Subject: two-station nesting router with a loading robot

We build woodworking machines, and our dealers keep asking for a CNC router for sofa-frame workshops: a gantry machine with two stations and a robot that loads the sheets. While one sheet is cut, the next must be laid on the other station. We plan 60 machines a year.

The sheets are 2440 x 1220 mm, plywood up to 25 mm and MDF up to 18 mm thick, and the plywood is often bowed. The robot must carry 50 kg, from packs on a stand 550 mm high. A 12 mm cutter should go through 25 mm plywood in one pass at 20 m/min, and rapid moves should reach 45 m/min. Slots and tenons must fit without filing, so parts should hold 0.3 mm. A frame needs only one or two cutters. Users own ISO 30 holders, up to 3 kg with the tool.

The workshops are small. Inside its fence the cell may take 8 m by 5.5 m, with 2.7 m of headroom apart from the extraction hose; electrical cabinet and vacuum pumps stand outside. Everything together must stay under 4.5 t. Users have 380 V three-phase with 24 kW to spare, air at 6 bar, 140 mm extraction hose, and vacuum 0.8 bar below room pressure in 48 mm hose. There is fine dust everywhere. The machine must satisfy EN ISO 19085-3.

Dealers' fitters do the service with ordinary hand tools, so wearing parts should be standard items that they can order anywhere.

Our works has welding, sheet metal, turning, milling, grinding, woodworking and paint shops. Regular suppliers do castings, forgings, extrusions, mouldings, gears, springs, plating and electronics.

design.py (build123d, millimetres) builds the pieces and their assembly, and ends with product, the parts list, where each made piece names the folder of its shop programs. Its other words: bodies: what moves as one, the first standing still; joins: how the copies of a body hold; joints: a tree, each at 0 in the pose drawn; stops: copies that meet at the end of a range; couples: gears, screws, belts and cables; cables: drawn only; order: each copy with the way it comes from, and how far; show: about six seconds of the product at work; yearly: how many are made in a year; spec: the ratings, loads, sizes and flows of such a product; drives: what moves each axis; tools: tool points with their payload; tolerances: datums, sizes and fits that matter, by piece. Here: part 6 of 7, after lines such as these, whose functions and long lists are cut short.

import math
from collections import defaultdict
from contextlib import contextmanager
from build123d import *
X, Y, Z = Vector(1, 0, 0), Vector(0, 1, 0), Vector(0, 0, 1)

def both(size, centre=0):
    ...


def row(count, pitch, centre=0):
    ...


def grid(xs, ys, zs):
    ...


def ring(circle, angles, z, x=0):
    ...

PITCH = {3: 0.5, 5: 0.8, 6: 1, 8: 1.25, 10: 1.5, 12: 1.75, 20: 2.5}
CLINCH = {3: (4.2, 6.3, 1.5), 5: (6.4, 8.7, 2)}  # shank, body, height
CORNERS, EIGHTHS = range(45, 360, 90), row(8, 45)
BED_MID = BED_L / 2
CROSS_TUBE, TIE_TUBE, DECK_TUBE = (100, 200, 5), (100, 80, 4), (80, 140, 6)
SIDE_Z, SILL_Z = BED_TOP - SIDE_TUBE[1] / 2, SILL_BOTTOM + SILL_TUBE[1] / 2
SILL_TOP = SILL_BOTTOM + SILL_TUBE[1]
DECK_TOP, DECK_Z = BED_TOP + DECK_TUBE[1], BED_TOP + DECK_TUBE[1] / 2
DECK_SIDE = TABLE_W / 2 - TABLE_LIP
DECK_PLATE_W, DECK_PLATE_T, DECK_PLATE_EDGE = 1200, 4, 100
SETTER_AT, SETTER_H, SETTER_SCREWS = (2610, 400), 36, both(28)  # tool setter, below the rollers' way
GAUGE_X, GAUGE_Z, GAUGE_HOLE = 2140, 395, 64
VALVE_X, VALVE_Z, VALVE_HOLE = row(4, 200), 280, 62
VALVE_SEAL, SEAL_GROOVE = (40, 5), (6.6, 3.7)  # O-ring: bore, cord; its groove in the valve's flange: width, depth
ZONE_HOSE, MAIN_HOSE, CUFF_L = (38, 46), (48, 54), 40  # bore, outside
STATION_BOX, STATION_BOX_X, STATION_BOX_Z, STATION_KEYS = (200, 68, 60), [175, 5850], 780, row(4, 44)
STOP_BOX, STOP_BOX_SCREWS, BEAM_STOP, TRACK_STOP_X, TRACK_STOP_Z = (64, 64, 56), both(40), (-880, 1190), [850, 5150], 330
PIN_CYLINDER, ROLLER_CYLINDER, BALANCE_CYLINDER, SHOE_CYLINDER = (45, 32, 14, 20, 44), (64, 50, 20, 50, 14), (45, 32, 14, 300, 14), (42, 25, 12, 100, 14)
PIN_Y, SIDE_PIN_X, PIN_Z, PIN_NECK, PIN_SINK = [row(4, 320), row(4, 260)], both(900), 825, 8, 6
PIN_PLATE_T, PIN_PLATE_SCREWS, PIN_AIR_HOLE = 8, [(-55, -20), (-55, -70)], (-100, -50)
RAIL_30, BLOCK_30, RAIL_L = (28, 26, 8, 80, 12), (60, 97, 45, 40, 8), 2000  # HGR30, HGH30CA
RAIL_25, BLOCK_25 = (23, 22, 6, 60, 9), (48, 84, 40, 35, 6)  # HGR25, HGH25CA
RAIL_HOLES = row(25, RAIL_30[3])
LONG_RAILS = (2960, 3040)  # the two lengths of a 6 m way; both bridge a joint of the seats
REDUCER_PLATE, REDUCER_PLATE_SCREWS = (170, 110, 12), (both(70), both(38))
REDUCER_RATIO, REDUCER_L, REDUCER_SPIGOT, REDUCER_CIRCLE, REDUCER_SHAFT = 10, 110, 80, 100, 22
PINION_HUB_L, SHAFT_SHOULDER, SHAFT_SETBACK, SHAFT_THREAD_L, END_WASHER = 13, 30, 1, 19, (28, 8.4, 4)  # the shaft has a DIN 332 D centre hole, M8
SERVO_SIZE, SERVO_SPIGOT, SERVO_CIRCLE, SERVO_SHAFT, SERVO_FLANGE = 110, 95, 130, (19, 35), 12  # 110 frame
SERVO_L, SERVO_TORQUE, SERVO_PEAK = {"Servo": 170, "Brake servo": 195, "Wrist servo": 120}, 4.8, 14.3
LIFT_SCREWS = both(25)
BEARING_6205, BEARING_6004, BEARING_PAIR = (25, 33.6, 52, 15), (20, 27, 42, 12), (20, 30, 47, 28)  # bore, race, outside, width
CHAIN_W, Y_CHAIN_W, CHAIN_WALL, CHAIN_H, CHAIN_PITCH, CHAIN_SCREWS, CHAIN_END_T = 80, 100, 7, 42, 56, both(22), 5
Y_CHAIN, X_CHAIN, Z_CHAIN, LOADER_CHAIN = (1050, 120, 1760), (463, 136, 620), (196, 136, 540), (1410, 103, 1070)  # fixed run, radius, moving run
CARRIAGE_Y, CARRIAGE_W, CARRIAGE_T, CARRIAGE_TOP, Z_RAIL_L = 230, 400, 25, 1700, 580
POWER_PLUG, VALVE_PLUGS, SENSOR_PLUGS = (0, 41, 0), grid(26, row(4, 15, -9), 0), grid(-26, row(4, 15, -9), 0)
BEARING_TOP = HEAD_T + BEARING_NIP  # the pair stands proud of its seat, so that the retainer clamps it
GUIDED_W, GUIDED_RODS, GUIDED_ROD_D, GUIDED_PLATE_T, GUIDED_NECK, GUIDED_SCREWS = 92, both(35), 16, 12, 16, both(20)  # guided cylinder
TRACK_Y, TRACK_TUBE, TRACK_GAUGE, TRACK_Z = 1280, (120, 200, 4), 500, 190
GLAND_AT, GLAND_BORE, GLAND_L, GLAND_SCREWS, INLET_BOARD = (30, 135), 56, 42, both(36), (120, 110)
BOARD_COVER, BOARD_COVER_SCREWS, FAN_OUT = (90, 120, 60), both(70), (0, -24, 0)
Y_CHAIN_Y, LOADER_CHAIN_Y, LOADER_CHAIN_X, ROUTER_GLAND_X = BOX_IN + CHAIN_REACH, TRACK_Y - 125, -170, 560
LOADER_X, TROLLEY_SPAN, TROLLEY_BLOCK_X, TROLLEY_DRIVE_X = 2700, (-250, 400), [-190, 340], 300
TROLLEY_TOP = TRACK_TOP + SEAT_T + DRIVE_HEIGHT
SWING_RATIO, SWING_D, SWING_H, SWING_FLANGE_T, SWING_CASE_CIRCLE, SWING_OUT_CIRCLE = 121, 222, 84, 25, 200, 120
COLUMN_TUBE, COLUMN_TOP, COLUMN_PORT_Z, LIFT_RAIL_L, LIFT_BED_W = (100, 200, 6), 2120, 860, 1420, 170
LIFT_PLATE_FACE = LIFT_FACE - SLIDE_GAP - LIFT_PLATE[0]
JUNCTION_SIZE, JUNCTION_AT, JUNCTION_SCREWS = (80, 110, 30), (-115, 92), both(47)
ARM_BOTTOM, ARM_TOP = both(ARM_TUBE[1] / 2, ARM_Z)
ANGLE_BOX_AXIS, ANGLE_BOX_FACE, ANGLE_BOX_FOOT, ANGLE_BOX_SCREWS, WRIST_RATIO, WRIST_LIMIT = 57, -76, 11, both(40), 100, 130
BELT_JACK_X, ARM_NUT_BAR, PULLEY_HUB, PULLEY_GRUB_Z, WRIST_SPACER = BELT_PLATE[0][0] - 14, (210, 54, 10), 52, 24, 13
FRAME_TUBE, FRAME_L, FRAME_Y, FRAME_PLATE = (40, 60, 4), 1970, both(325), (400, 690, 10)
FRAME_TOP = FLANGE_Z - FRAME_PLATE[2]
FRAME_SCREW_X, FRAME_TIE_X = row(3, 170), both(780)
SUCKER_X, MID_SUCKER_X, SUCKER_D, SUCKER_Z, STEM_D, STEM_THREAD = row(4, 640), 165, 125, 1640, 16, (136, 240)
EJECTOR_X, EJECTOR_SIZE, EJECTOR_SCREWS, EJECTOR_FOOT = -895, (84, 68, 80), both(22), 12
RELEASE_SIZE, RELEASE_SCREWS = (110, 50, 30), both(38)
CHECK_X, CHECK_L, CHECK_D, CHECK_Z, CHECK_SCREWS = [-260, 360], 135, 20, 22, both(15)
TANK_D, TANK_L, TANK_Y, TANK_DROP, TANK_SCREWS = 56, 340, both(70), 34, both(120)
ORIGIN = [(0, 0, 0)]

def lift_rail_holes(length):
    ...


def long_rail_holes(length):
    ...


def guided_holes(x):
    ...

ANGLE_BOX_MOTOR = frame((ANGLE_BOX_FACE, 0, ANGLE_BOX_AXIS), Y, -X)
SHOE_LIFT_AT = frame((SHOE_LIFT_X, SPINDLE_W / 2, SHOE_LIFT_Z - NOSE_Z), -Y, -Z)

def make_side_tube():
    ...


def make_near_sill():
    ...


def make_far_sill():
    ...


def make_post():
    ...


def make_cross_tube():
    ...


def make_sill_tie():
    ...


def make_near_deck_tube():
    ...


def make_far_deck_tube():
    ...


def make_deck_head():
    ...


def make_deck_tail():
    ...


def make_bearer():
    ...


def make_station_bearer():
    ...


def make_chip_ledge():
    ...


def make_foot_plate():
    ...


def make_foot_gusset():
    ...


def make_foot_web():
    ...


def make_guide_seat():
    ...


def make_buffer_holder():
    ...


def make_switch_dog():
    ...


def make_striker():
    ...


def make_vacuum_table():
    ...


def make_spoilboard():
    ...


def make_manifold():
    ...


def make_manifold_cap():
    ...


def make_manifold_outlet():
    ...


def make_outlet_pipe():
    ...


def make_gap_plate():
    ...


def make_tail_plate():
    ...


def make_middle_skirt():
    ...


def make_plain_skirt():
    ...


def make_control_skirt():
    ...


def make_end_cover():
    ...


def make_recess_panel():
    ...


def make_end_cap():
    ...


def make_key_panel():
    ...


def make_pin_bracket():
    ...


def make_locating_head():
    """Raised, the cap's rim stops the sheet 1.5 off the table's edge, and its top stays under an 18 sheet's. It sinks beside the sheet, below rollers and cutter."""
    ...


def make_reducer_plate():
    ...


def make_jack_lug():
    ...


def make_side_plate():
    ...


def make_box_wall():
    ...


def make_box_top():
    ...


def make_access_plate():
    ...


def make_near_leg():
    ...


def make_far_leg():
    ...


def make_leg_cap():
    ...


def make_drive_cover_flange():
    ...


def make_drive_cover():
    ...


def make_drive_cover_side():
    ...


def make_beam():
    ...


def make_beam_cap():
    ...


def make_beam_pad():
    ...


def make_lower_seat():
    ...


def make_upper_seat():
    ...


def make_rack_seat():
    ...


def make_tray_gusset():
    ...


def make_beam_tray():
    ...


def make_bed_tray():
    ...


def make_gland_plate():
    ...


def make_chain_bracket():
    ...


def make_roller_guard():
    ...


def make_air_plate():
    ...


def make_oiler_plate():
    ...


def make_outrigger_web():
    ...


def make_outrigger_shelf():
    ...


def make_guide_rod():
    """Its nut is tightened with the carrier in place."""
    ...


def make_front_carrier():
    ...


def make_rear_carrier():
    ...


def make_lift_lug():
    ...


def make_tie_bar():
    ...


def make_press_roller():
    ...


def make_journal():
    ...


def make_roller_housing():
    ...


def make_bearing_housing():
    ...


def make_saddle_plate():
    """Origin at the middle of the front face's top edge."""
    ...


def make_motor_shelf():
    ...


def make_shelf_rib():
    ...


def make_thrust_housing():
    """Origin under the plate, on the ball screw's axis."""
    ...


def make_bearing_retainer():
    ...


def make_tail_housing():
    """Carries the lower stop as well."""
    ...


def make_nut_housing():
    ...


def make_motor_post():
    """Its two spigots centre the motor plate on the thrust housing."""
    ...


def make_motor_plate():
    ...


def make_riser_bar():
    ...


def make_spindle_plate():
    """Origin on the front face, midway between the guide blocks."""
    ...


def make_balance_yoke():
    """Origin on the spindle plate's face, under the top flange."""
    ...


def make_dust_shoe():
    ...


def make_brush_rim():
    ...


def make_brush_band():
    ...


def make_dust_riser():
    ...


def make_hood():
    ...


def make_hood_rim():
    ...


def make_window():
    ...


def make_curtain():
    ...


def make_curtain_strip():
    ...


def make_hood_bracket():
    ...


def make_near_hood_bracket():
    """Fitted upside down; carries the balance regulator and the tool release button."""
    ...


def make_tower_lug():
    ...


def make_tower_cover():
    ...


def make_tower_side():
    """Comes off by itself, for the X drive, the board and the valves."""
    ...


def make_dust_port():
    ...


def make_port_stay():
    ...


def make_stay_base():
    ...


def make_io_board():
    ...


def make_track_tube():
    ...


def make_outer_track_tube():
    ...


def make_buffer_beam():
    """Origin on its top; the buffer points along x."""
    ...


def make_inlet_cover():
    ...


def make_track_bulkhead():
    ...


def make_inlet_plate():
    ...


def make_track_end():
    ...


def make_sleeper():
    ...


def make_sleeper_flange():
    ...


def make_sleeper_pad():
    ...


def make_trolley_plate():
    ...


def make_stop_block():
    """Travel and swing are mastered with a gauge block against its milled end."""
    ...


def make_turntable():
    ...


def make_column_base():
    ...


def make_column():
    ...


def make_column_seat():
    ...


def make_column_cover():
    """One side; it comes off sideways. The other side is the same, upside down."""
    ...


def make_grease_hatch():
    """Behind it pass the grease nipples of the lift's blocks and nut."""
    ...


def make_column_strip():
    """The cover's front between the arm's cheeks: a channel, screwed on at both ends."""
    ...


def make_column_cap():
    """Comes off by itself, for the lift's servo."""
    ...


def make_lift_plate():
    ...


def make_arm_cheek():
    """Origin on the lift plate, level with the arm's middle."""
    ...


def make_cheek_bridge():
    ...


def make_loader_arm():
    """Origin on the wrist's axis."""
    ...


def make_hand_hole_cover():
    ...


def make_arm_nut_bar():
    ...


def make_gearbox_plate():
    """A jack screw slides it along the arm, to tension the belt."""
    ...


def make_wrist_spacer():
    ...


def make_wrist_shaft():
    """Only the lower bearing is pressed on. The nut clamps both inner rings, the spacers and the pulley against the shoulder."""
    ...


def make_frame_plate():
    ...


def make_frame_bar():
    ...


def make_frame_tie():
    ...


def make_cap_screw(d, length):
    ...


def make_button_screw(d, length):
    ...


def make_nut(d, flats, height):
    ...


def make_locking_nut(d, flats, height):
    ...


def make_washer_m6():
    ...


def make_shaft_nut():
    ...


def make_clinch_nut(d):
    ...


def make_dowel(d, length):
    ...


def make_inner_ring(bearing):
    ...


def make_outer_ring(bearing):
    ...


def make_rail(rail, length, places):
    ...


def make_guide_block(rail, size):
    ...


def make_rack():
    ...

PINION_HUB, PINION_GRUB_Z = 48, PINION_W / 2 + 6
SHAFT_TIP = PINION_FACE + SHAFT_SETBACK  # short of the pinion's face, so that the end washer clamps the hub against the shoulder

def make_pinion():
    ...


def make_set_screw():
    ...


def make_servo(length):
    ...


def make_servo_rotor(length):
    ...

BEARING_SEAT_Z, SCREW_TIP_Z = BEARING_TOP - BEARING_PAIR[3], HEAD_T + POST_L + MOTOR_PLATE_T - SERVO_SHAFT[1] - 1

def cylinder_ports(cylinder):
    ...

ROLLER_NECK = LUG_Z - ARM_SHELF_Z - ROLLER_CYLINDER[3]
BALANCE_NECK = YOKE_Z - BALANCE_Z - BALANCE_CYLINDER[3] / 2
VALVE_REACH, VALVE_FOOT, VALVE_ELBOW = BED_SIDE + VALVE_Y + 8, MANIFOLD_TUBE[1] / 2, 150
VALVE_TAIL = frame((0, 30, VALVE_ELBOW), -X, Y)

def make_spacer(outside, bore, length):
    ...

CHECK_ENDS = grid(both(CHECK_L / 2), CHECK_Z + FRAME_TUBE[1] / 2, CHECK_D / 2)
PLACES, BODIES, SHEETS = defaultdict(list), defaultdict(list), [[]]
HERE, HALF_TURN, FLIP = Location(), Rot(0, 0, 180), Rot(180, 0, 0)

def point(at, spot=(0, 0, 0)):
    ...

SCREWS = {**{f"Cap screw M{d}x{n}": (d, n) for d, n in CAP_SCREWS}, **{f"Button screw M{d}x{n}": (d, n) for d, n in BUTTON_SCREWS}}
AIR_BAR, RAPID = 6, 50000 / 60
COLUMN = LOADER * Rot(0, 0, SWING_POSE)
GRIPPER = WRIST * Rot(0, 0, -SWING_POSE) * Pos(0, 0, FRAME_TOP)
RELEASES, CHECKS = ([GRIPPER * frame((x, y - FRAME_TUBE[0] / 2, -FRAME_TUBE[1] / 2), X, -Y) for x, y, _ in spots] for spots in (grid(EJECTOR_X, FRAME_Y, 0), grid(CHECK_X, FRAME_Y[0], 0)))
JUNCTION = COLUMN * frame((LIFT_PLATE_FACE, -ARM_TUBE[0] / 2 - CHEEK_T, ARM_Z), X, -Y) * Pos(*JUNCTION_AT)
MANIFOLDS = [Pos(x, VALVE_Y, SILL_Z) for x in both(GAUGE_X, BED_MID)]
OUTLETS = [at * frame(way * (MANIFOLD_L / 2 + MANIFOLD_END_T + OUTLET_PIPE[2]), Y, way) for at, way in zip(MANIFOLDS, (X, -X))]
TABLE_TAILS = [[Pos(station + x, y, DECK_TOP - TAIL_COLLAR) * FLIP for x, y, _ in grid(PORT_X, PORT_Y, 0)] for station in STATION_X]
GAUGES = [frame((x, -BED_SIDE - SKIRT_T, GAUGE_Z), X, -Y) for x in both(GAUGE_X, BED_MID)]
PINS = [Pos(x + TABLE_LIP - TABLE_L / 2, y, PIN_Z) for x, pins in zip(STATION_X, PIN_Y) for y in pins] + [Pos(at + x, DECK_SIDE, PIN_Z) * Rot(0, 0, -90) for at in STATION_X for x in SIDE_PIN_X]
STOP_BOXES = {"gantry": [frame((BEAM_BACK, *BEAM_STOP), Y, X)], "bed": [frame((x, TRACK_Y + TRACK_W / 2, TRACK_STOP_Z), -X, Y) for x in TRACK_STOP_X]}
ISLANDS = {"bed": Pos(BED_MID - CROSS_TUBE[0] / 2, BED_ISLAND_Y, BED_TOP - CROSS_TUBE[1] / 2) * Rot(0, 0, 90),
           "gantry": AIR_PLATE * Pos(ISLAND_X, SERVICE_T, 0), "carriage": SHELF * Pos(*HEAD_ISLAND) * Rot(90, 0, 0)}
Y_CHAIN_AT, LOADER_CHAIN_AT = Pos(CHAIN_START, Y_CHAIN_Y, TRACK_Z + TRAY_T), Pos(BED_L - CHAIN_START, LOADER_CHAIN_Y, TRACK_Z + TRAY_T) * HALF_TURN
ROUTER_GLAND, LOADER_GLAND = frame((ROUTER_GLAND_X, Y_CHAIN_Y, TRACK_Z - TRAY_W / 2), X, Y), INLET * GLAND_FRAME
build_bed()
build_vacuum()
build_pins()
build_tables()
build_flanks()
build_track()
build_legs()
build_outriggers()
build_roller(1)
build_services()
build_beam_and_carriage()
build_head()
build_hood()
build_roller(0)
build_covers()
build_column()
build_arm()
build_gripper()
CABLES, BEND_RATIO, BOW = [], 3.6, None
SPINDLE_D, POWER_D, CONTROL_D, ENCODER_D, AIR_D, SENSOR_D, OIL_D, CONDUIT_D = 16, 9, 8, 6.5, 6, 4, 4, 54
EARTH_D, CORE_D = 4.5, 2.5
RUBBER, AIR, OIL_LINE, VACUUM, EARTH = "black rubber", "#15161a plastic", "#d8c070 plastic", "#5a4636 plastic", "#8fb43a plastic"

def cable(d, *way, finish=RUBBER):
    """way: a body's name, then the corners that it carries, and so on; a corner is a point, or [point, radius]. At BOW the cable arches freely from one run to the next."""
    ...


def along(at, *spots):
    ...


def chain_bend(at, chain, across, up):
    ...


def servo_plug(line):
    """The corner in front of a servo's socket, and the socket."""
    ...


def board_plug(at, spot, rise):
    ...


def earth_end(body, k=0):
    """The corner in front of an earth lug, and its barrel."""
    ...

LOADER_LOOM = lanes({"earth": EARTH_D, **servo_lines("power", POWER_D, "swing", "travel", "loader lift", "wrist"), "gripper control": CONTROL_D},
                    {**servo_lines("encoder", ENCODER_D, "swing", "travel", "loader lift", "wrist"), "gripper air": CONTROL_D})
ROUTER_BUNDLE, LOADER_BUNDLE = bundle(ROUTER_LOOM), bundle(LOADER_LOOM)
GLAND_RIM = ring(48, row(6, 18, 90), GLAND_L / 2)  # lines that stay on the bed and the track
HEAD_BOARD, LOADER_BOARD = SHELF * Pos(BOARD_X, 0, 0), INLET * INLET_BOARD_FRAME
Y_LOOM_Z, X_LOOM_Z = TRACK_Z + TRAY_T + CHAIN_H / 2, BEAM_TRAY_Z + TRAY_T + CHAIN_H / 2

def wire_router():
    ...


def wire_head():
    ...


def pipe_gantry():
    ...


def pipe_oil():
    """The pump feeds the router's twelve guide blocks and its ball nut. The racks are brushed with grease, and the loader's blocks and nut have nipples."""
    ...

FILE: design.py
def from_router_gland(k):
    """A line that passes under the far sill into the bed."""
    start, y = point(ROUTER_GLAND, GLAND_RIM[4 - k]), 480 + 10 * k
    return ["bed", start, (start.X, y, start.Z), (start.X, y, SILL_TOP)]


def pipe_bed():
    island = ISLANDS["bed"]
    for k, at in enumerate(PINS):
        for port, shift in zip(cylinder_ports(PIN_CYLINDER), both(3.5)[::-1]):
            start, hole = Vector(port) - X * PIN_PLATE_T, Vector(0, *PIN_AIR_HOLE) + Z * shift
            way = along(at, start, start - Y * 24, hole - X * 58, hole - X * 12, hole + X * 230)
            if way[-1].Y < DECK_TUBE[0] - DECK_SIDE:  # the corner pin's tubes leave the deck tube behind the button station
                way[-1:] = [Vector(STATION_BOX_X[0] - 3, y, STATION_BOX_Z + shift) for y in (way[-1].Y, -500)] + [Vector(230, -420, STATION_BOX_Z + shift)]
            under, end = along(island * Pos(row(12, 5)[k], 30 + 8 * k + 2 * shift, 0), (0, 0, shift - 190 + 14 * (k % 2)), (0, 0, -29))
            cable(AIR_D, "bed", *way, (way[-1].X, way[-1].Y, under.Z), (way[-1].X, under.Y, under.Z), under, end, finish=AIR)
    for k, x in enumerate(STATION_BOX_X):
        way = from_router_gland(k)
        cable(ENCODER_D, *way, (x + 60 - 120 * k, way[-1][1], SILL_TOP), (x + 60 - 120 * k, -400, SILL_TOP), (x + 60 - 120 * k, -400, STATION_BOX_Z), (x + 5, -480, STATION_BOX_Z), (x + 5, -DECK_SIDE, STATION_BOX_Z))
    for k, d in ((2, ENCODER_D), (3, AIR_D)):
        way, end = from_router_gland(k), point(island, (35, 30 * k, 0))
        cable(d, *way, (end.X, way[-1][1], SILL_TOP), (end.X, way[-1][1], end.Z), end)
    for k, at in enumerate(PLACES["Metal button"]):
        (start, back), end = along(at, (0, 0, -26), (0, 0, -70)), point(island, (-35, 30 + 15 * k, 0))
        cable(SENSOR_D, "bed", start, back, (back.X, back.Y, SILL_TOP - 5), (end.X, back.Y, SILL_TOP - 5), (end.X, back.Y, 540), (end.X, 60, 540), (end.X, 60, end.Z), end)
    way = from_router_gland(4)
    cable(SENSOR_D, *way, (SETTER_AT[0], way[-1][1], SILL_TOP), *grid(*SETTER_AT, [SILL_TOP, DECK_TOP + DECK_PLATE_T]))
    for manifold, tails, order, gauge in zip(MANIFOLDS, TABLE_TAILS, ((0, 1, 3, 2), (0, 2, 1, 3)), GAUGES):
        for valve, k in zip(VALVE_X, order):
            start, end = (point(at, (0, 0, CUFF_L)) for at in (manifold * Pos(valve, 0) * VALVE_TAIL, tails[k]))
            cable(ZONE_HOSE[1], "bed", start, start + Y * min(abs(end.X - start.X) / 2, 160), (end.X, end.Y, start.Z), end, finish=VACUUM)
        cable(SENSOR_D, "bed", point(gauge, (0, 0, -44)), *along(manifold, (0, 0, GAUGE_Z - SILL_Z), (0, 0, VALVE_FOOT)), finish=AIR)


def lay_floor_hoses():
    floor = CONDUIT_D / 2
    for start, lying, finish in (
            (along(LOADER_GLAND, (0, 0, GLAND_L / 2), (0, 0, 130)), [(-620, 1250), (-1000, 1150)], RUBBER),
            (along(ROUTER_GLAND, (0, 0, GLAND_L / 2), (0, 0, 130)), [(ROUTER_GLAND_X, 1350), (375, 2220), (120, 2800)], RUBBER),
            (along(OUTLETS[0], (0, 0, 0), (0, 0, 90)), [(1640, -350), (1640, 150), (700, 450), (0, 1400), (-600, 1550)], RUBBER),
            (along(OUTLETS[1], (0, 0, 0), (0, 0, 90)), [(4360, -350), (4000, 100), (2400, 100), (3100, -1280), (3500, -1440), (3900, -1420)], VACUUM)):
        cable(CONDUIT_D, "bed", *start, *[(x, y, floor) for x, y in lying], finish=finish)


def wire_loader():
    gland, back = LOADER_GLAND.position, COLUMN_TUBE[0] / 2
    for line, (d, across, up) in LOADER_LOOM.items():
        (u, v), y, low, top, turn_x = LOADER_BUNDLE[line], LOADER_CHAIN_Y - across, Y_LOOM_Z + up, Y_LOOM_Z + 2 * LOADER_CHAIN[1] - up, BED_MID + 40 + across
        start = along(LOADER_BOARD * Pos(*FAN_OUT), (0, 0, BOARD_COVER[2]), (0, 0, 100)) if line == "gripper control" else along(LOADER_GLAND, (u, v, GLAND_L / 2), (u, v, -50))
        way = ["bed", *start, *grid([190, turn_x - 400], gland.Y + across, low - 10), (turn_x, gland.Y + across, low + 28), (turn_x, y, low + 28), (turn_x - 90, y, low)]
        way += [*chain_bend(LOADER_CHAIN_AT, LOADER_CHAIN, across, up), "trolley"]
        rise_x, crest, gap = LOADER_X + 260 + u, COLUMN_PORT_Z + 70 + u, COLUMN_TOP + 35 + u
        riser = grid(rise_x, y, [top, TROLLEY_TOP + 90])
        swing_loop = [*grid(rise_x, TRACK_Y + v, [COLUMN_PORT_Z - 60, crest]), BOW, "column", point(COLUMN, (back + 120 - u, v, crest))]
        up_the_column = [*riser, *swing_loop, *along(COLUMN, *grid([back + 120 - u, 5 - u], v, COLUMN_PORT_Z + u))]
        beside, fall_x, arm_x = COLUMN * Pos(0, 150 + u), back + 60 - v, LIFT_PLATE_FACE - 20 + v
        lift_loop = [*along(COLUMN, (5 - u, v, gap), (fall_x, v, gap)), point(beside, (fall_x, 0, gap)),
                     *[[spot, 110] for spot in along(beside, *grid([fall_x, arm_x], 0, 740 + v))], "arm", point(beside, (arm_x, 0, ARM_TOP + 62 + v))]
        if line == "earth":
            over, lug = earth_end("trolley")
            way += [riser[0], (rise_x, y, over.Z + 20), over, lug]
            cable(d, "trolley", lug, over, riser[1], *swing_loop, point(COLUMN, (back + 120 - u, v, COLUMN_PORT_Z - 40)), *earth_end("column"), finish=EARTH)
        elif line.startswith("gripper"):
            side, r = FRAME_Y[0] - 55, 122 + up
            coil = [[spot, r - 2] for spot in along(GRIPPER, (-r, r, 35), (r, r, 29), (r, -r, 20))]  # slack for the wrist
            waves = [(-215 + up, -r, 18), (-300 + up, side + 155, 34), (-365 + up, side + 100, 42), (-480, side + up, 55 + up), (-640, side + up, 5 + up)]
            over, inlet = along(JUNCTION, (2 * up, 150, 15), (2 * up, JUNCTION_SIZE[1] / 2, 15))
            cable(d, *way, *up_the_column, *lift_loop, point(beside, (LIFT_PLATE_FACE + JUNCTION_AT[0] + 2 * up, 0, over.Z)), over, inlet)
            way = ["arm", *along(JUNCTION * Pos(0, up, 15), (-JUNCTION_SIZE[0] / 2, -20, 0), (-70, -20, 0), (-260, -105, 0), (-560, -105, 0), (-880, -50, 10))]
            way += [point(GRIPPER, (-r, -190, 35)), *coil[:2], "cup frame", coil[2]]
            way += along(GRIPPER, *waves, *grid([EJECTOR_X + 130, EJECTOR_X + EJECTOR_SIZE[0] / 2], FRAME_Y[0] + 2 * up, 60))
        else:
            front, end = servo_plug(line)
            way += {"swing": [(front.X + 40, y, top)], "travel": [riser[0], (rise_x, y, front.Z - 60), (front.X, TRACK_Y, front.Z)],
                    "loader lift": up_the_column, "wrist": up_the_column + lift_loop}[line.rpartition(" ")[0]] + [front, end]
        cable(d, *way, finish=EARTH if line == "earth" else RUBBER)
    rim = [along(LOADER_GLAND, spot, (*spot[:2], -depth)) for spot, depth in zip(GLAND_RIM, (40, 45, 45, 118))]
    cable(EARTH_D, "bed", *rim[0], *earth_end("bed", 1), finish=EARTH)
    for start, at, y in zip(rim[1:3], STOP_BOXES["bed"], both(-4, TRACK_Y + 150)):
        end, low = point(at, (0, -STOP_BOX[1] / 2, STOP_BOX[2] / 2)), TRACK_Z + 5
        cable(SENSOR_D, "bed", *start, (190, gland.Y + 60, low), (400, y, low), (end.X - 80, y, low), *grid(end.X, [y, end.Y], TRACK_Z - 20), end)
    cable(CONTROL_D, "bed", *rim[3], *board_plug(LOADER_BOARD, POWER_PLUG, 100))
    for plug, core in zip(SENSOR_PLUGS[:2] + VALVE_PLUGS, ring(5.2, row(6, 60, 300), 0)):  # the cores of "gripper control"
        cable(CORE_D, "bed", *board_plug(LOADER_BOARD, plug, 22)[::-1], *along(LOADER_BOARD * Pos(*FAN_OUT) * Pos(*core), (0, 0, 35), (0, 0, BOARD_COVER[2])))


def frame_tube(*spots):
    cable(AIR_D, "cup frame", *along(GRIPPER, *spots), finish=AIR)


def pipe_gripper():
    """Two circuits, each with ejector, non-return valve, tank and release valve: outer and middle cups, and inner cups. Either holds the sheet level alone."""
    (near, far), face, stem, end = FRAME_Y, EJECTOR_X + EJECTOR_SIZE[0] / 2, SUCKER_Z + STEM_THREAD[1] - FRAME_TOP - 3, TANK_L / 2
    first, second = ([point(GRIPPER.inverse() * at, spot) for spot in CHECK_ENDS] for at in CHECKS)
    for x in both(15, EJECTOR_X):  # air and signals go on to the second ejector
        frame_tube(*grid(x, both(far - EJECTOR_SIZE[1] / 2), 12))
    frame_tube((face, near, CHECK_Z), (face + 100, near, CHECK_Z), first[0] - X * 60, first[0])
    frame_tube((face, far, 8), *grid(FRAME_TIE_X[0], [far, near - 48], 8), (second[0].X - 90, near - 48, 8), second[0] - X * 30, second[0])
    frame_tube(first[1], (-80, first[1].Y, CHECK_Z), *grid(-80, -200, [CHECK_Z, -TANK_DROP]), (-80, TANK_Y[0] - TANK_D / 2, -TANK_DROP))
    frame_tube(second[1], second[1] + X * 30, second[1] + Vector(30, 70, -10), (end + 130, TANK_Y[1], -TANK_DROP - 10), (end, TANK_Y[1], -TANK_DROP - 10))
    for x, y, _ in grid(SUCKER_X, FRAME_Y, 0):
        out, side, inner = math.copysign(1, x), math.copysign(1, y), x in SUCKER_X[1:3]
        rise, run = out * (end + 70 + 10 * inner), y - side * (40 + 10 * inner)
        frame_tube(*grid([out * end, rise], TANK_Y[inner] + 10 * side, -TANK_DROP), *grid([rise, x], run, stem), (x, y - side * STEM_D / 2, stem))
    frame_tube(*grid([end, end + 45], TANK_Y[0], 12 - TANK_DROP), *grid(end + 45, [TANK_Y[0], 0], stem), (MID_SUCKER_X + STEM_D / 2, 0, stem))
    for x, y, out in zip(SUCKER_X, FRAME_Y, both(1)):
        frame_tube(*grid(EJECTOR_X + 50 * out, y - 40, [-5, stem]), (x - 4 * out, y - 7, stem))
        cable(SENSOR_D, "cup frame", *along(GRIPPER * Pos(EJECTOR_X, y - 28), (RELEASE_SIZE[0] / 2, 0, -30), (80, 0, -30), (80, 0, 40), (EJECTOR_SIZE[0] / 2, 0, 40)))


wire_router()
wire_head()
pipe_gantry()
pipe_oil()
pipe_bed()
wire_loader()
pipe_gripper()
lay_floor_hoses()


# ---------------------------------------------------------------- parts list

STEEL, SHEET, ALLOY, STAINLESS, TURNING = "mild steel S235", "steel DC01", "aluminium 6061-T6", "stainless steel 304", "free-cutting steel 11SMnPb30"
DARK, WHITE, BRIGHT, ZINC, ANODISED, BLACK = "#3b3c40 paint", "#d9d5cb paint", "steel", "zinc steel", "aluminium", "#1a1a1c plastic"
MADE = {
    (STEEL, DARK): ["Side tube", "Near sill", "Far sill", "Post", "Cross tube", "Sill tie", "Near deck tube", "Far deck tube", "Deck head", "Deck tail", "Bearer",
                    "Station bearer", "Chip ledge", "Foot plate", "Foot gusset", "Foot web", "Guide seat", "Side plate", "Box wall", "Box top", "Near leg", "Far leg",
                    "Leg cap", "Beam", "Beam cap", "Beam pad", "Lower seat", "Upper seat", "Rack seat", "Tray gusset", "Air plate", "Oiler plate", "Outrigger web",
                    "Outrigger shelf", "Front carrier", "Rear carrier", "Lift lug", "Balance yoke", "Trolley plate", "Turntable", "Gap plate", "Tail plate", "Tower lug",
                    "Manifold", "Manifold cap", "Manifold outlet", "Outlet pipe"],
    (STEEL, WHITE): ["Dust port", "Port stay", "Stay base", "Track tube", "Track bulkhead", "Inlet plate", "Track end", "Gland plate", "Sleeper", "Sleeper flange", "Sleeper pad",
                     "Outer track tube", "Buffer beam", "Column base", "Column", "Column seat", "Lift plate", "Arm cheek", "Loader arm", "Arm nut bar"],
    (STEEL, ZINC): ["Buffer holder", "Switch dog", "Stop block", "Striker", "Jack lug", "Pin bracket", "Press roller", "Journal", "Bearing retainer"],
    (STEEL, "#c3c6c9 paint"): ["Tie bar"],  # too long for the zinc bath, so painted silver
    (SHEET, WHITE): ["Middle skirt", "Plain skirt", "Control skirt", "End cover", "Recess panel", "Drive cover", "Drive cover side", "Drive cover flange", "Bed tray",
                     "Hood", "Hood rim", "Hood bracket", "Near hood bracket", "Inlet cover", "Column cover", "Column strip", "Grease hatch", "Column cap", "Cheek bridge",
                     "Hand hole cover"],
    (SHEET, DARK): ["End cap", "Key panel", "Beam tray", "Chain bracket", "Curtain strip", "Tower cover", "Tower side"],
    (ALLOY, ANODISED): ["Reducer plate", "Saddle plate", "Motor shelf", "Shelf rib", "Thrust housing", "Tail housing", "Nut housing", "Motor post", "Motor plate",
                        "Riser bar", "Spindle plate", "Dust shoe", "Dust riser", "Brush rim", "Gearbox plate", "Frame plate", "Frame bar", "Frame tie"],
    (STAINLESS, "stainless steel"): ["Access plate", "Roller guard", "Brush band"],
    (TURNING, ZINC): ["Locating head", "Roller housing", "Bearing housing", "Wrist spacer"],
    ("steel C45", BRIGHT): ["Wrist shaft"],
    ("hardened shaft steel", "chrome"): ["Guide rod"],
    ("phenolic laminate", "#2b2b2d plastic"): ["Vacuum table"],
    ("MDF", "#d8bf9c plastic"): ["Spoilboard"],
    ("acrylic", "#2f6fb8 clear"): ["Window"],
    ("silicone", "#c4c0ba plastic"): ["Curtain"],
    ("FR4", "green plastic"): ["IO board"],
}


def threads(spots, way, d, length, male=False, pitch=None, at=HERE):
    return [{"male": male, "d": d, "pitch": pitch or PITCH[d], "from": list(point(at, spot)), "to": list(point(at, Vector(spot) + way * length))} for spot in spots]


def bought(name, finish, material, grams, tapped=()):
    return {"bought": name, "finish": finish, "material": material, "grams": grams, **({"threads": list(tapped)} if tapped else {})}


def block_threads(size):
    return threads(grid(both(size[3] / 2), both(size[3] / 2), size[2]), -Z, size[4], size[4] + 3)


def motor_threads(at):
    return threads(ring(SERVO_CIRCLE, CORNERS, 0), -Z, 8, 16, at=at)


def rod_thread(cylinder, neck):
    return threads([(0, 0, neck)], Z, 10, cylinder[2] + 3, male=True)


SERVO = "AC servo motor 1.5 kW 4.8 N m 3000 rpm 380 V 4 A, 110 frame, with 23-bit absolute encoder"
BRAKE_SERVO = SERVO + " and 24 V spring brake 10 N m"
WRIST_SERVO = "AC servo motor 0.75 kW 2.4 N m 3000 rpm 380 V 2 A, 110 frame, with 23-bit absolute encoder"
REDUCER = "planetary reducer 10:1, size 90, 130 N m, with clamp hub, output bearings and lip seal"
RACK_SET = "helical rack and pinion set, module 2, 30 teeth, hardened and ground"
SWING = "cycloidal reducer RV-80E 121:1, 784 N m, with clamp hub and main bearing for 2156 N m"
ANGLE_BOX = f"right-angle planetary gearbox {WRIST_RATIO}:1, {WRIST_LIMIT} N m, with clamp hub and output bearings"
Z_SCREW, LIFT_SCREW = (f"ball screw 25 x 10, {n + SCREW_TIP_Z} long, with flanged nut and wipers" for n in (Z_RAIL_L, LIFT_RAIL_L))

SPINDLE = "electric spindle motor 12 kW 380 V 24000 rpm, air cooled, long nose, with encoder and ISO 30 drawbar clamp"
SHORT_AIR, ROLLER_AIR, BALANCE_AIR = (f"air cylinder, bore {c[1]}, stroke {c[3]}, {AIR_BAR} bar" for c in (PIN_CYLINDER, ROLLER_CYLINDER, BALANCE_CYLINDER))
SHOE_AIR = f"guided air cylinder with two guide rods, bore {SHOE_CYLINDER[1]}, stroke {SHOE_CYLINDER[3]}, {AIR_BAR} bar"
VALVE, GAUGE = "flanged ball valve DN32 with grooved face, long neck, friction seats and hose elbow", "vacuum gauge 63, panel flange"
STATION, OIL = "push-button station 24 V with emergency stop, two channels", "timed oil pump 24 V 20 W, 1.5 litres"
STOP = "emergency stop button 24 V in its box, two channels"
BOARD_BOX = "flanged ABS box 90 x 120 x 60 with foam seal and eight cable glands"
SUCKER, PAIR = f"suction cup {SUCKER_D} on spring stem M16x1", "angular contact ball bearing pair 7204 DB"
CHAIN_THREADS = threads(grid(0, CHAIN_SCREWS, 0), Z, 5, CHAIN_END_T)
LOCK_THREAD = threads([(0, 0, BEARING_TOP - 1)], Z, 20, 14, male=True, pitch=1)
BOUGHT = {
    **{name: {"bought": f"{'ISO4762' if name.startswith('Cap') else 'ISO7380'} M{d}x{n}"} for name, (d, n) in SCREWS.items()},
    **{f"Nut M{d}": {"bought": f"ISO4032 M{d}"} for d in (6, 16, 20)},
    **{f"Bearing {size} {race}": {"bought": f"BEARING {size}"} for size in (6004, 6205) for race in ("inner", "outer")},  # sealed on both sides
    **{f"Locking nut M{d}": {"bought": f"ISO7040 M{d}"} for d in (5, 8, 10)},
    **{f"Clinch nut M{d}": {"bought": f"CLINCH M{d}"} for d in CLINCH},
    "Washer M6": {"bought": "ISO7089 M6"},
    "Valve seal": {"bought": f"ORING {VALVE_SEAL[0]}x{VALVE_SEAL[1]}", "material": "rubber NBR"},
    "Button nut": {"bought": "ISO4035 M20x1"},
    "Stem nut": {"bought": "ISO4035 M16x1"},
    "Set screw": {"bought": "ISO4026 M6x10"},
    "Dowel 10x36": {"bought": "ISO2338 10x36"},
    "Dowel 10x20": {"bought": "ISO2338 10x20"},
    "Dowel 6x16": {"bought": "ISO2338 6x16"},
    "Shaft nut": bought("bearing lock nut RN20, M20x1, with brass-padded locking screw", "blackened steel", "steel", 45, threads(ORIGIN, Z, 20, 11, pitch=1)),
    "Bearing 7204 inner": bought(PAIR, BRIGHT, "bearing steel", 80),
    "Bearing 7204 outer": bought(PAIR, BRIGHT, "bearing steel", 140),
    "Rail 30": bought("profile rail HGR30, 2000 long", BRIGHT, "bearing steel", 8900),
    **{f"Rail 30x{n}": bought(f"profile rail HGR30, {n} long, ends ground for butting", BRIGHT, "bearing steel", round(4.45 * n)) for n in LONG_RAILS},
    "Z rail": bought("profile rail HGR25, 580 long", BRIGHT, "bearing steel", 1860),
    "Lift rail": bought("profile rail HGR25, 1420 long", BRIGHT, "bearing steel", 4560),
    "Guide block 30": bought("linear guide block HGH30CA with wipers", BRIGHT, "bearing steel", 880, block_threads(BLOCK_30)),
    "Guide block 25": bought("linear guide block HGH25CA with wipers", BRIGHT, "bearing steel", 510, block_threads(BLOCK_25)),
    "Rack": bought(RACK_SET, "#6a6a68 paint", "hardened steel", 4100),
    "Pinion": bought(RACK_SET, BRIGHT, "hardened steel", 620, threads([(PINION_HUB / 2, 0, PINION_GRUB_Z)], -X, 6, 10.5)),
    "End washer": bought("hardened shaft end washer 8.4 x 28 x 4", "blackened steel", "hardened steel", 18),
    "Servo": bought(SERVO, "#1a1a1c paint", "aluminium", 4600),
    "Servo rotor": bought(SERVO, BRIGHT, "steel", 1900),
    "Brake servo": bought(BRAKE_SERVO, "#1a1a1c paint", "aluminium", 5800),
    "Brake servo rotor": bought(BRAKE_SERVO, BRIGHT, "steel", 2000),
    "Wrist servo": bought(WRIST_SERVO, "#1a1a1c paint", "aluminium", 3100),
    "Wrist servo rotor": bought(WRIST_SERVO, BRIGHT, "steel", 1000),
    "Reducer": bought(REDUCER, ANODISED, "steel", 2800, motor_threads(Pos(0, 0, REDUCER_L)) + threads(ring(REDUCER_CIRCLE, CORNERS, REDUCER_PLATE[2]), Z, 6, 13)),
    "Reducer output": bought(REDUCER, BRIGHT, "steel", 800, threads([(0, 0, SHAFT_TIP)], Z, 8, SHAFT_THREAD_L)),
    "Reducer input": bought(REDUCER, BRIGHT, "steel", 240),
    "Swing reducer": bought(SWING, "blackened steel", "steel", 9200, motor_threads(FLIP)),
    "Swing output": bought(SWING, BRIGHT, "steel", 3600, threads(ring(SWING_OUT_CIRCLE, EIGHTHS, SWING_H), -Z, 10, 18)),
    "Swing input": bought(SWING, BRIGHT, "steel", 240),
    "Angle gearbox": bought(ANGLE_BOX, "#1a1a1c paint", "aluminium", 3900, motor_threads(ANGLE_BOX_MOTOR)),
    "Angle output": bought(ANGLE_BOX, BRIGHT, "steel", 850),
    "Angle input": bought(ANGLE_BOX, BRIGHT, "steel", 240),
    "Pulley": bought("timing pulley AT10, 30 teeth, bore 25 with keyway", ANODISED, "aluminium", 670, threads([(0, PULLEY_HUB / 2, PULLEY_GRUB_Z)], -Y, 6, 13.5)),
    "Wrist belt": bought("toothed belt AT10, 32 wide, 2660 long", "black rubber", "rubber", 540),
    "Parallel key": bought("parallel key DIN 6885 A 8 x 7 x 40", BRIGHT, "steel", 17),
    "Z ball screw": bought(Z_SCREW, BRIGHT, "hardened steel", 2300, LOCK_THREAD),
    "Z ball nut": bought(Z_SCREW, BRIGHT, "hardened steel", 520),
    "Lift ball screw": bought(LIFT_SCREW, BRIGHT, "hardened steel", 5400, LOCK_THREAD),
    "Lift ball nut": bought(LIFT_SCREW, BRIGHT, "hardened steel", 520),
    "Coupling": bought("disc coupling 15 to 19 with clamp hubs, 25 N m", ANODISED, "aluminium", 130),
    "Buffer": bought("polyurethane buffer 28 x 30, M8 stud", "#b89a2e plastic", "rubber", 35, threads(ORIGIN, -Z, 8, 10, male=True)),
    "Top buffer": bought("polyurethane buffer 20 x 25, M6 stud", "#b89a2e plastic", "rubber", 14, threads(ORIGIN, -Z, 6, 10, male=True)),
    "Big buffer": bought("polyurethane buffer 63 x 50, M10 stud", "#b89a2e plastic", "rubber", 220, threads(ORIGIN, -Z, 10, 10, male=True)),
    "Ring buffer": bought("polyurethane buffer ring 54 x 28 x 20", "#b89a2e plastic", "rubber", 40),
    "Levelling foot": bought("levelling foot M20, 30 kN", ZINC, "steel", 1100, threads([(0, 0, 32)], Z, 20, 74, male=True)),
    "Home switch": bought("inductive home switch 24 V, 18 square, range 5, head set to top or front", "#e0a020 plastic", "PBT-GF30", 45),
    "Short cylinder": bought(SHORT_AIR, ANODISED, "aluminium", 410),
    "Short piston": bought(SHORT_AIR, "chrome", "steel", 130, rod_thread(PIN_CYLINDER, PIN_NECK)),
    "Roller cylinder": bought(ROLLER_AIR, ANODISED, "aluminium", 620, threads(grid([x - ROLLER_CYLINDER[0] / 2 for x in LIFT_SCREWS], LIFT_SCREWS, 0), -Z, 6, 12)),
    "Roller piston": bought(ROLLER_AIR, "chrome", "steel", 330, rod_thread(ROLLER_CYLINDER, ROLLER_NECK)),
    "Balance cylinder": bought(BALANCE_AIR, ANODISED, "aluminium", 1100),
    "Balance piston": bought(BALANCE_AIR, "chrome", "steel", 500, rod_thread(BALANCE_CYLINDER, BALANCE_NECK)),
    "Shoe cylinder": bought(SHOE_AIR, ANODISED, "aluminium", 1150),
    "Shoe piston": bought(SHOE_AIR, "chrome", "steel", 980, threads(grid(0, GUIDED_SCREWS, GUIDED_NECK), -Z, 8, GUIDED_PLATE_T)),
    "Linear bushing": bought("plain linear bushing, PTFE on bronze, in pillow block, shaft 25", ANODISED, "aluminium", 430),
    "X chain": bought("energy chain 32 x 66, R136, 1.5 m", BLACK, "PA6-GF30", 1700, CHAIN_THREADS),
    "Y chain": bought("energy chain 32 x 86, R120, 3.2 m", BLACK, "PA6-GF30", 3900, CHAIN_THREADS),
    "Z chain": bought("energy chain 32 x 66, R136, 1.2 m", BLACK, "PA6-GF30", 1350, CHAIN_THREADS),
    "Loader chain": bought("energy chain 32 x 66, R100, 2.8 m", BLACK, "PA6-GF30", 3200, CHAIN_THREADS),
    "Chain end": bought("energy chain end connector", BLACK, "steel", 120, threads(grid(0, CHAIN_SCREWS, 0), -Z, 5, CHAIN_END_T)),
    "Y chain end": bought("energy chain end connector, wide", BLACK, "steel", 140, threads(grid(0, CHAIN_SCREWS, 0), -Z, 5, CHAIN_END_T)),
    "Spindle": bought(SPINDLE, ANODISED, "aluminium", 24000, threads(guided_holes(0), X, 5, 15, at=SHOE_LIFT_AT)),
    "Spindle shaft": bought(SPINDLE, BRIGHT, "steel", 8300),
    "Tool holder": bought("ISO 30 tool holder with ER32 collet clamp", BRIGHT, "hardened steel", 800),
    "Cutter": bought("carbide-tipped router bit 12 x 35, two flutes", BRIGHT, "hardened steel", 70),
    "Brush": bought("strip brush, nylon bristle 90", "#c9a564 plastic", "PA6", 200),
    "Dust hose": bought("ribbed polyurethane dust hose 140", "#dcc6aa plastic", "TPU", 900),
    "Hose clip": bought("worm-drive hose clip 130 to 150", "stainless steel", "stainless steel", 45),
    "Dust hose end": bought("ribbed polyurethane dust hose 140, lower end", "#dcc6aa plastic", "TPU", 45),
    "Zone hose end": bought("spiral suction hose 38", "#5a4636 plastic", "TPU", 26),
    "Zone hose clip": bought("worm-drive hose clip 32 to 50", "stainless steel", "stainless steel", 24),
    "Main hose end": bought("spiral suction hose 48", "#5a4636 plastic", "TPU", 26),
    "Main hose clip": bought("worm-drive hose clip 40 to 60", "stainless steel", "stainless steel", 27),
    "Hose tail": bought("PVC hose tail, 40 spigot to 38 hose", "#6d7076 plastic", "PVC", 38),
    "Zone gasket": bought("foam rubber sealing cord 8", "black rubber", "foam", 60),
    "Zone valve": bought(VALVE, "#2a2b2e paint", "aluminium", 1250),
    "Valve plug": bought(VALVE, "stainless steel", "stainless steel", 560, threads([(0, 0, VALVE_REACH + 12)], -Z, 5, 10)),
    "Valve lever": bought("valve lever, 9 square", "#24386e plastic", "aluminium", 50),
    "Gauge": bought(GAUGE, "stainless steel", "stainless steel", 180),
    "Gauge dial": bought(GAUGE, "#b9bcbc paint", "aluminium", 8),
    "Button station": bought(STATION, "#48494c plastic", "ABS", 320),
    "Station end": bought(STATION, "#48494c plastic", "ABS", 5),
    "Green button": bought(STATION, "#1f8a4c plastic", "PC", 25),
    "Yellow button": bought(STATION, "#e3a81c plastic", "PC", 25),
    "Stop button": bought(STATION, "#c8261e plastic", "PC", 40),
    "Stop box": bought(STOP, "#e3a81c plastic", "ABS", 130),
    "Stop box button": bought(STOP, "#c8261e plastic", "PC", 40),
    "Tool setter": bought("tool length setter, contact switch 24 V", "stainless steel", "stainless steel", 300),
    "Release button": bought("metal push button 24 V, M20x1", "stainless steel", "stainless steel", 45, threads(ORIGIN, -Z, 20, 20, male=True, pitch=1)),
    "Metal button": bought("metal push button 24 V, M20x1", "stainless steel", "stainless steel", 45, threads(ORIGIN, -Z, 20, 20, male=True, pitch=1)),
    "Cable bush": bought("snap-in nylon grommet for a 24 hole", BLACK, "PA6", 1.3),
    "Eye bush": bought("snap-in nylon grommet for a 50 hole", BLACK, "PA6", 3),
    "Leg bush": bought("snap-in nylon grommet for an 80 hole", BLACK, "PA6", 5.5),
    "Earth lug": bought("earth ring terminal M6, 6 mm2", ZINC, "copper", 2),
    "Board cover": bought("flanged ABS cover 90 x 120 x 60 with two cable glands", "#d9d5cb plastic", "ABS", 105),
    "Board box": bought(BOARD_BOX, "#d9d5cb plastic", "ABS", 145),
    "Board seal": bought(BOARD_BOX, "black rubber", "foam", 2.5),
    "Glazing tape": bought("double-sided foam tape 12 x 1", "black rubber", "foam", 8),
    "Conduit gland": bought("flanged conduit gland 54", BLACK, "PA6", 110),
    "Oil pump": bought(OIL, BLACK, "ABS", 1500),
    "Oil timer": bought(OIL, "#dedbd4 plastic", "ABS", 200),
    "Oil tank": bought(OIL, "#b9b8ac plastic", "PP", 600),
    "Metering block": bought("oil metering block, five outlets", ZINC, "zinc", 320),
    "Valve island": bought("solenoid valve island 24 V, five 5/2 valves of 2.5 W", "#dedbd4 plastic", "aluminium", 900),
    "Filter regulator": bought("air filter regulator G1/4", "#8fb6bd plastic", "aluminium", 260),
    "Balance regulator": bought("relieving air regulator G1/4 with gauge, panel neck M20x1", BLACK, "aluminium", 320, threads(ORIGIN, -Z, 20, 16, male=True, pitch=1)),
    "Board spacer": bought("spacer 3.2 x 6 x 8", "brass", "brass", 1.4),
    "Long spacer": bought("spacer 6.4 x 12 x 45", ZINC, "steel", 28),
    "Short spacer": bought("spacer 6.4 x 12 x 15", ZINC, "steel", 9.5),
    "Cup stem": bought(SUCKER, ZINC, "steel", 330, threads([(0, 0, STEM_THREAD[0])], Z, STEM_D, STEM_THREAD[1] - STEM_THREAD[0], male=True, pitch=1)),
    "Suction cup": bought(SUCKER, "#e4dccd plastic", "rubber NBR", 130),
    "Junction box": bought("junction box 24 V with glands and an air union", "#d9d5cb plastic", "ABS", 95),
    "Ejector": bought("vacuum ejector 24 V 3 W with normally open valve and vacuum switch", "#dedbd4 plastic", "aluminium", 620),
    "Release valve": bought("vacuum release solenoid valve 24 V 3 W, normally closed", "#2a2b2e paint", "aluminium", 280),
    "Check valve": bought("vacuum non-return valve with filter, in line", "#a02a24 paint", "aluminium", 70),
    "Vacuum tank": bought("vacuum reservoir 0.75 litres", ANODISED, "aluminium", 420, threads(grid(TANK_SCREWS, 0, 0), -Z, 6, 9)),
}


def copies(piece, shape):
    return [at * shape for at in PLACES[piece]]


if __name__ == "__main__":
    assembly = Compound(children=[
        *copies("Side tube", make_side_tube()),  # Side tube
        *copies("Near sill", make_near_sill()),  # Near sill
        *copies("Far sill", make_far_sill()),  # Far sill
        *copies("Post", make_post()),  # Post
        *copies("Cross tube", make_cross_tube()),  # Cross tube
        *copies("Sill tie", make_sill_tie()),  # Sill tie
        *copies("Near deck tube", make_near_deck_tube()),  # Near deck tube
        *copies("Far deck tube", make_far_deck_tube()),  # Far deck tube
        *copies("Deck head", make_deck_head()),  # Deck head
        *copies("Deck tail", make_deck_tail()),  # Deck tail
        *copies("Bearer", make_bearer()),  # Bearer
        *copies("Station bearer", make_station_bearer()),  # Station bearer
        *copies("Chip ledge", make_chip_ledge()),  # Chip ledge
        *copies("Foot plate", make_foot_plate()),  # Foot plate
        *copies("Foot gusset", make_foot_gusset()),  # Foot gusset
        *copies("Foot web", make_foot_web()),  # Foot web
        *copies("Guide seat", make_guide_seat()),  # Guide seat
        *copies("Side plate", make_side_plate()),  # Side plate
        *copies("Box wall", make_box_wall()),  # Box wall
        *copies("Box top", make_box_top()),  # Box top
        *copies("Near leg", make_near_leg()),  # Near leg
        *copies("Far leg", make_far_leg()),  # Far leg
        *copies("Leg cap", make_leg_cap()),  # Leg cap
        *copies("Beam", make_beam()),  # Beam
        *copies("Beam cap", make_beam_cap()),  # Beam cap
        *copies("Beam pad", make_beam_pad()),  # Beam pad
        *copies("Lower seat", make_lower_seat()),  # Lower seat
        *copies("Upper seat", make_upper_seat()),  # Upper seat
        *copies("Rack seat", make_rack_seat()),  # Rack seat
        *copies("Tray gusset", make_tray_gusset()),  # Tray gusset
        *copies("Air plate", make_air_plate()),  # Air plate
        *copies("Oiler plate", make_oiler_plate()),  # Oiler plate
        *copies("Outrigger web", make_outrigger_web()),  # Outrigger web
        *copies("Outrigger shelf", make_outrigger_shelf()),  # Outrigger shelf
        *copies("Front carrier", make_front_carrier()),  # Front carrier
        *copies("Rear carrier", make_rear_carrier()),  # Rear carrier
        *copies("Lift lug", make_lift_lug()),  # Lift lug
        *copies("Balance yoke", make_balance_yoke()),  # Balance yoke
        *copies("Trolley plate", make_trolley_plate()),  # Trolley plate
        *copies("Turntable", make_turntable()),  # Turntable
        *copies("Gap plate", make_gap_plate()),  # Gap plate
        *copies("Tail plate", make_tail_plate()),  # Tail plate
        *copies("Tower lug", make_tower_lug()),  # Tower lug
        *copies("Dust port", make_dust_port()),  # Dust port
        *copies("Port stay", make_port_stay()),  # Port stay
        *copies("Stay base", make_stay_base()),  # Stay base
        *copies("Track tube", make_track_tube()),  # Track tube
        *copies("Outer track tube", make_outer_track_tube()),  # Outer track tube
        *copies("Buffer beam", make_buffer_beam()),  # Buffer beam
        *copies("Inlet cover", make_inlet_cover()),  # Inlet cover
        *copies("Track bulkhead", make_track_bulkhead()),  # Track bulkhead
        *copies("Inlet plate", make_inlet_plate()),  # Inlet plate
        *copies("Track end", make_track_end()),  # Track end
        *copies("Gland plate", make_gland_plate()),  # Gland plate
        *copies("Sleeper", make_sleeper()),  # Sleeper
        *copies("Sleeper flange", make_sleeper_flange()),  # Sleeper flange
        *copies("Sleeper pad", make_sleeper_pad()),  # Sleeper pad
        *copies("Column base", make_column_base()),  # Column base
        *copies("Column", make_column()),  # Column
        *copies("Column seat", make_column_seat()),  # Column seat
        *copies("Lift plate", make_lift_plate()),  # Lift plate
        *copies("Arm cheek", make_arm_cheek()),  # Arm cheek
        *copies("Loader arm", make_loader_arm()),  # Loader arm
        *copies("Arm nut bar", make_arm_nut_bar()),  # Arm nut bar
        *copies("Hand hole cover", make_hand_hole_cover()),  # Hand hole cover
        *copies("Gearbox plate", make_gearbox_plate()),  # Gearbox plate
        *copies("Buffer holder", make_buffer_holder()),  # Buffer holder
        *copies("Switch dog", make_switch_dog()),  # Switch dog
        *copies("Striker", make_striker()),  # Striker
        *copies("Stop block", make_stop_block()),  # Stop block
        *copies("Jack lug", make_jack_lug()),  # Jack lug
        *copies("Pin bracket", make_pin_bracket()),  # Pin bracket
        *copies("Tie bar", make_tie_bar()),  # Tie bar
        *copies("Press roller", make_press_roller()),  # Press roller
        *copies("Journal", make_journal()),  # Journal
        *copies("Bearing retainer", make_bearing_retainer()),  # Bearing retainer
        *copies("Middle skirt", make_middle_skirt()),  # Middle skirt
        *copies("Plain skirt", make_plain_skirt()),  # Plain skirt
        *copies("Control skirt", make_control_skirt()),  # Control skirt
        *copies("End cover", make_end_cover()),  # End cover
        *copies("Recess panel", make_recess_panel()),  # Recess panel
        *copies("Drive cover", make_drive_cover()),  # Drive cover
        *copies("Drive cover side", make_drive_cover_side()),  # Drive cover side
        *copies("Drive cover flange", make_drive_cover_flange()),  # Drive cover flange
        *copies("Bed tray", make_bed_tray()),  # Bed tray
        *copies("Hood", make_hood()),  # Hood
        *copies("Hood rim", make_hood_rim()),  # Hood rim
        *copies("Hood bracket", make_hood_bracket()),  # Hood bracket
        *copies("Near hood bracket", make_near_hood_bracket()),  # Near hood bracket
        *copies("Column cover", make_column_cover()),  # Column cover
        *copies("Column strip", make_column_strip()),  # Column strip
        *copies("Grease hatch", make_grease_hatch()),  # Grease hatch
        *copies("Column cap", make_column_cap()),  # Column cap
        *copies("Cheek bridge", make_cheek_bridge()),  # Cheek bridge
        *copies("End cap", make_end_cap()),  # End cap
        *copies("Key panel", make_key_panel()),  # Key panel
        *copies("Beam tray", make_beam_tray()),  # Beam tray
        *copies("Chain bracket", make_chain_bracket()),  # Chain bracket
        *copies("Curtain strip", make_curtain_strip()),  # Curtain strip
        *copies("Tower cover", make_tower_cover()),  # Tower cover
        *copies("Tower side", make_tower_side()),  # Tower side
        *copies("Reducer plate", make_reducer_plate()),  # Reducer plate
        *copies("Saddle plate", make_saddle_plate()),  # Saddle plate
        *copies("Motor shelf", make_motor_shelf()),  # Motor shelf
        *copies("Shelf rib", make_shelf_rib()),  # Shelf rib
        *copies("Thrust housing", make_thrust_housing()),  # Thrust housing
        *copies("Tail housing", make_tail_housing()),  # Tail housing
        *copies("Nut housing", make_nut_housing()),  # Nut housing
        *copies("Motor post", make_motor_post()),  # Motor post
        *copies("Motor plate", make_motor_plate()),  # Motor plate
        *copies("Riser bar", make_riser_bar()),  # Riser bar
        *copies("Spindle plate", make_spindle_plate()),  # Spindle plate
        *copies("Dust shoe", make_dust_shoe()),  # Dust shoe
        *copies("Dust riser", make_dust_riser()),  # Dust riser
        *copies("Brush rim", make_brush_rim()),  # Brush rim
        *copies("Frame plate", make_frame_plate()),  # Frame plate
        *copies("Frame bar", make_frame_bar()),  # Frame bar
        *copies("Frame tie", make_frame_tie()),  # Frame tie
        *copies("Access plate", make_access_plate()),  # Access plate
        *copies("Roller guard", make_roller_guard()),  # Roller guard
        *copies("Brush band", make_brush_band()),  # Brush band
        *copies("Locating head", make_locating_head()),  # Locating head
        *copies("Bearing housing", make_bearing_housing()),  # Bearing housing
        *copies("Roller housing", make_roller_housing()),  # Roller housing
        *copies("Wrist spacer", make_wrist_spacer()),  # Wrist spacer
        *copies("Wrist shaft", make_wrist_shaft()),  # Wrist shaft
        *copies("Guide rod", make_guide_rod()),  # Guide rod
        *copies("Vacuum table", make_vacuum_table()),  # Vacuum table
        *copies("Spoilboard", make_spoilboard()),  # Spoilboard
        *copies("Manifold", make_manifold()),  # Manifold
        *copies("Manifold cap", make_manifold_cap()),  # Manifold cap
        *copies("Manifold outlet", make_manifold_outlet()),  # Manifold outlet
        *copies("Outlet pipe", make_outlet_pipe()),  # Outlet pipe
        *copies("Window", make_window()),  # Window
        *copies("Curtain", make_curtain()),  # Curtain
        *copies("IO board", make_io_board()),  # IO board
        *copies("Cap screw M3x8", make_cap_screw(3, 8)),  # Cap screw M3x8
        *copies("Cap screw M3x12", make_cap_screw(3, 12)),  # Cap screw M3x12
        *copies("Cap screw M3x16", make_cap_screw(3, 16)),  # Cap screw M3x16
        *copies("Cap screw M3x25", make_cap_screw(3, 25)),  # Cap screw M3x25
        *copies("Cap screw M5x16", make_cap_screw(5, 16)),  # Cap screw M5x16
        *copies("Cap screw M5x25", make_cap_screw(5, 25)),  # Cap screw M5x25
        *copies("Cap screw M5x35", make_cap_screw(5, 35)),  # Cap screw M5x35
        *copies("Cap screw M5x50", make_cap_screw(5, 50)),  # Cap screw M5x50
        *copies("Cap screw M5x55", make_cap_screw(5, 55)),  # Cap screw M5x55
        *copies("Cap screw M5x80", make_cap_screw(5, 80)),  # Cap screw M5x80
        *copies("Cap screw M6x16", make_cap_screw(6, 16)),  # Cap screw M6x16
        *copies("Cap screw M6x20", make_cap_screw(6, 20)),  # Cap screw M6x20
        *copies("Cap screw M6x25", make_cap_screw(6, 25)),  # Cap screw M6x25
        *copies("Cap screw M6x30", make_cap_screw(6, 30)),  # Cap screw M6x30
        *copies("Cap screw M6x35", make_cap_screw(6, 35)),  # Cap screw M6x35
        *copies("Cap screw M6x45", make_cap_screw(6, 45)),  # Cap screw M6x45
        *copies("Cap screw M6x50", make_cap_screw(6, 50)),  # Cap screw M6x50
        *copies("Cap screw M6x60", make_cap_screw(6, 60)),  # Cap screw M6x60
        *copies("Cap screw M8x20", make_cap_screw(8, 20)),  # Cap screw M8x20
        *copies("Cap screw M8x25", make_cap_screw(8, 25)),  # Cap screw M8x25
        *copies("Cap screw M8x30", make_cap_screw(8, 30)),  # Cap screw M8x30
        *copies("Cap screw M8x35", make_cap_screw(8, 35)),  # Cap screw M8x35
        *copies("Cap screw M8x50", make_cap_screw(8, 50)),  # Cap screw M8x50
        *copies("Cap screw M8x65", make_cap_screw(8, 65)),  # Cap screw M8x65
        *copies("Cap screw M8x80", make_cap_screw(8, 80)),  # Cap screw M8x80
        *copies("Cap screw M8x100", make_cap_screw(8, 100)),  # Cap screw M8x100
        *copies("Cap screw M10x25", make_cap_screw(10, 25)),  # Cap screw M10x25
        *copies("Cap screw M10x30", make_cap_screw(10, 30)),  # Cap screw M10x30
        *copies("Cap screw M10x35", make_cap_screw(10, 35)),  # Cap screw M10x35
        *copies("Cap screw M10x40", make_cap_screw(10, 40)),  # Cap screw M10x40
        *copies("Cap screw M12x16", make_cap_screw(12, 16)),  # Cap screw M12x16
        *copies("Cap screw M12x35", make_cap_screw(12, 35)),  # Cap screw M12x35
        *copies("Button screw M5x6", make_button_screw(5, 6)),  # Button screw M5x6
        *copies("Button screw M5x8", make_button_screw(5, 8)),  # Button screw M5x8
        *copies("Button screw M5x10", make_button_screw(5, 10)),  # Button screw M5x10
        *copies("Button screw M5x12", make_button_screw(5, 12)),  # Button screw M5x12
        *copies("Button screw M6x10", make_button_screw(6, 10)),  # Button screw M6x10
        *copies("Button screw M6x12", make_button_screw(6, 12)),  # Button screw M6x12
        *copies("Button screw M6x16", make_button_screw(6, 16)),  # Button screw M6x16
        *copies("Button screw M8x20", make_button_screw(8, 20)),  # Button screw M8x20
        *copies("Nut M6", make_nut(6, 10, 5.2)),  # Nut M6
        *copies("Nut M16", make_nut(16, 24, 14.8)),  # Nut M16
        *copies("Nut M20", make_nut(20, 30, 18)),  # Nut M20
        *copies("Bearing 6004 inner", make_inner_ring(BEARING_6004)),  # Bearing 6004 inner
        *copies("Bearing 6004 outer", make_outer_ring(BEARING_6004)),  # Bearing 6004 outer
        *copies("Bearing 6205 inner", make_inner_ring(BEARING_6205)),  # Bearing 6205 inner
        *copies("Bearing 6205 outer", make_outer_ring(BEARING_6205)),  # Bearing 6205 outer
        *copies("Locking nut M5", make_locking_nut(5, 8, 4.7)),  # Locking nut M5
        *copies("Locking nut M8", make_locking_nut(8, 13, 6.8)),  # Locking nut M8
        *copies("Locking nut M10", make_locking_nut(10, 16, 8.4)),  # Locking nut M10
        *copies("Clinch nut M3", make_clinch_nut(3)),  # Clinch nut M3
        *copies("Clinch nut M5", make_clinch_nut(5)),  # Clinch nut M5
        *copies("Washer M6", make_washer_m6()),  # Washer M6
        *copies("Button nut", make_nut(20, 30, 10)),  # Button nut
        *copies("Stem nut", make_nut(16, 24, 8)),  # Stem nut
        *copies("Set screw", make_set_screw()),  # Set screw
        *copies("Dowel 10x36", make_dowel(10, 36)),  # Dowel 10x36
        *copies("Dowel 10x20", make_dowel(10, 20)),  # Dowel 10x20
        *copies("Dowel 6x16", make_dowel(6, 16)),  # Dowel 6x16
        *copies("Shaft nut", make_shaft_nut()),  # Shaft nut
        *copies("Bearing 7204 inner", make_inner_ring(BEARING_PAIR)),  # Bearing 7204 inner
        *copies("Bearing 7204 outer", make_outer_ring(BEARING_PAIR)),  # Bearing 7204 outer
        *copies("Rail 30", make_rail(RAIL_30, RAIL_L, RAIL_HOLES)),  # Rail 30
        *copies("Rail 30x2960", make_rail(RAIL_30, LONG_RAILS[0], long_rail_holes(LONG_RAILS[0]))),  # Rail 30x2960
        *copies("Rail 30x3040", make_rail(RAIL_30, LONG_RAILS[1], long_rail_holes(LONG_RAILS[1]))),  # Rail 30x3040
        *copies("Z rail", make_rail(RAIL_25, Z_RAIL_L, lift_rail_holes(Z_RAIL_L))),  # Z rail
        *copies("Lift rail", make_rail(RAIL_25, LIFT_RAIL_L, lift_rail_holes(LIFT_RAIL_L))),  # Lift rail
        *copies("Guide block 30", make_guide_block(RAIL_30, BLOCK_30)),  # Guide block 30
        *copies("Guide block 25", make_guide_block(RAIL_25, BLOCK_25)),  # Guide block 25
        *copies("Rack", make_rack()),  # Rack
        *copies("Pinion", make_pinion()),  # Pinion
        *copies("End washer", make_spacer(*END_WASHER)),  # End washer
        *copies("Servo", make_servo(SERVO_L["Servo"])),  # Servo
        *copies("Servo rotor", make_servo_rotor(SERVO_L["Servo"])),  # Servo rotor
        *copies("Brake servo", make_servo(SERVO_L["Brake servo"])),  # Brake servo
        *copies("Brake servo rotor", make_servo_rotor(SERVO_L["Brake servo"])),  # Brake servo rotor
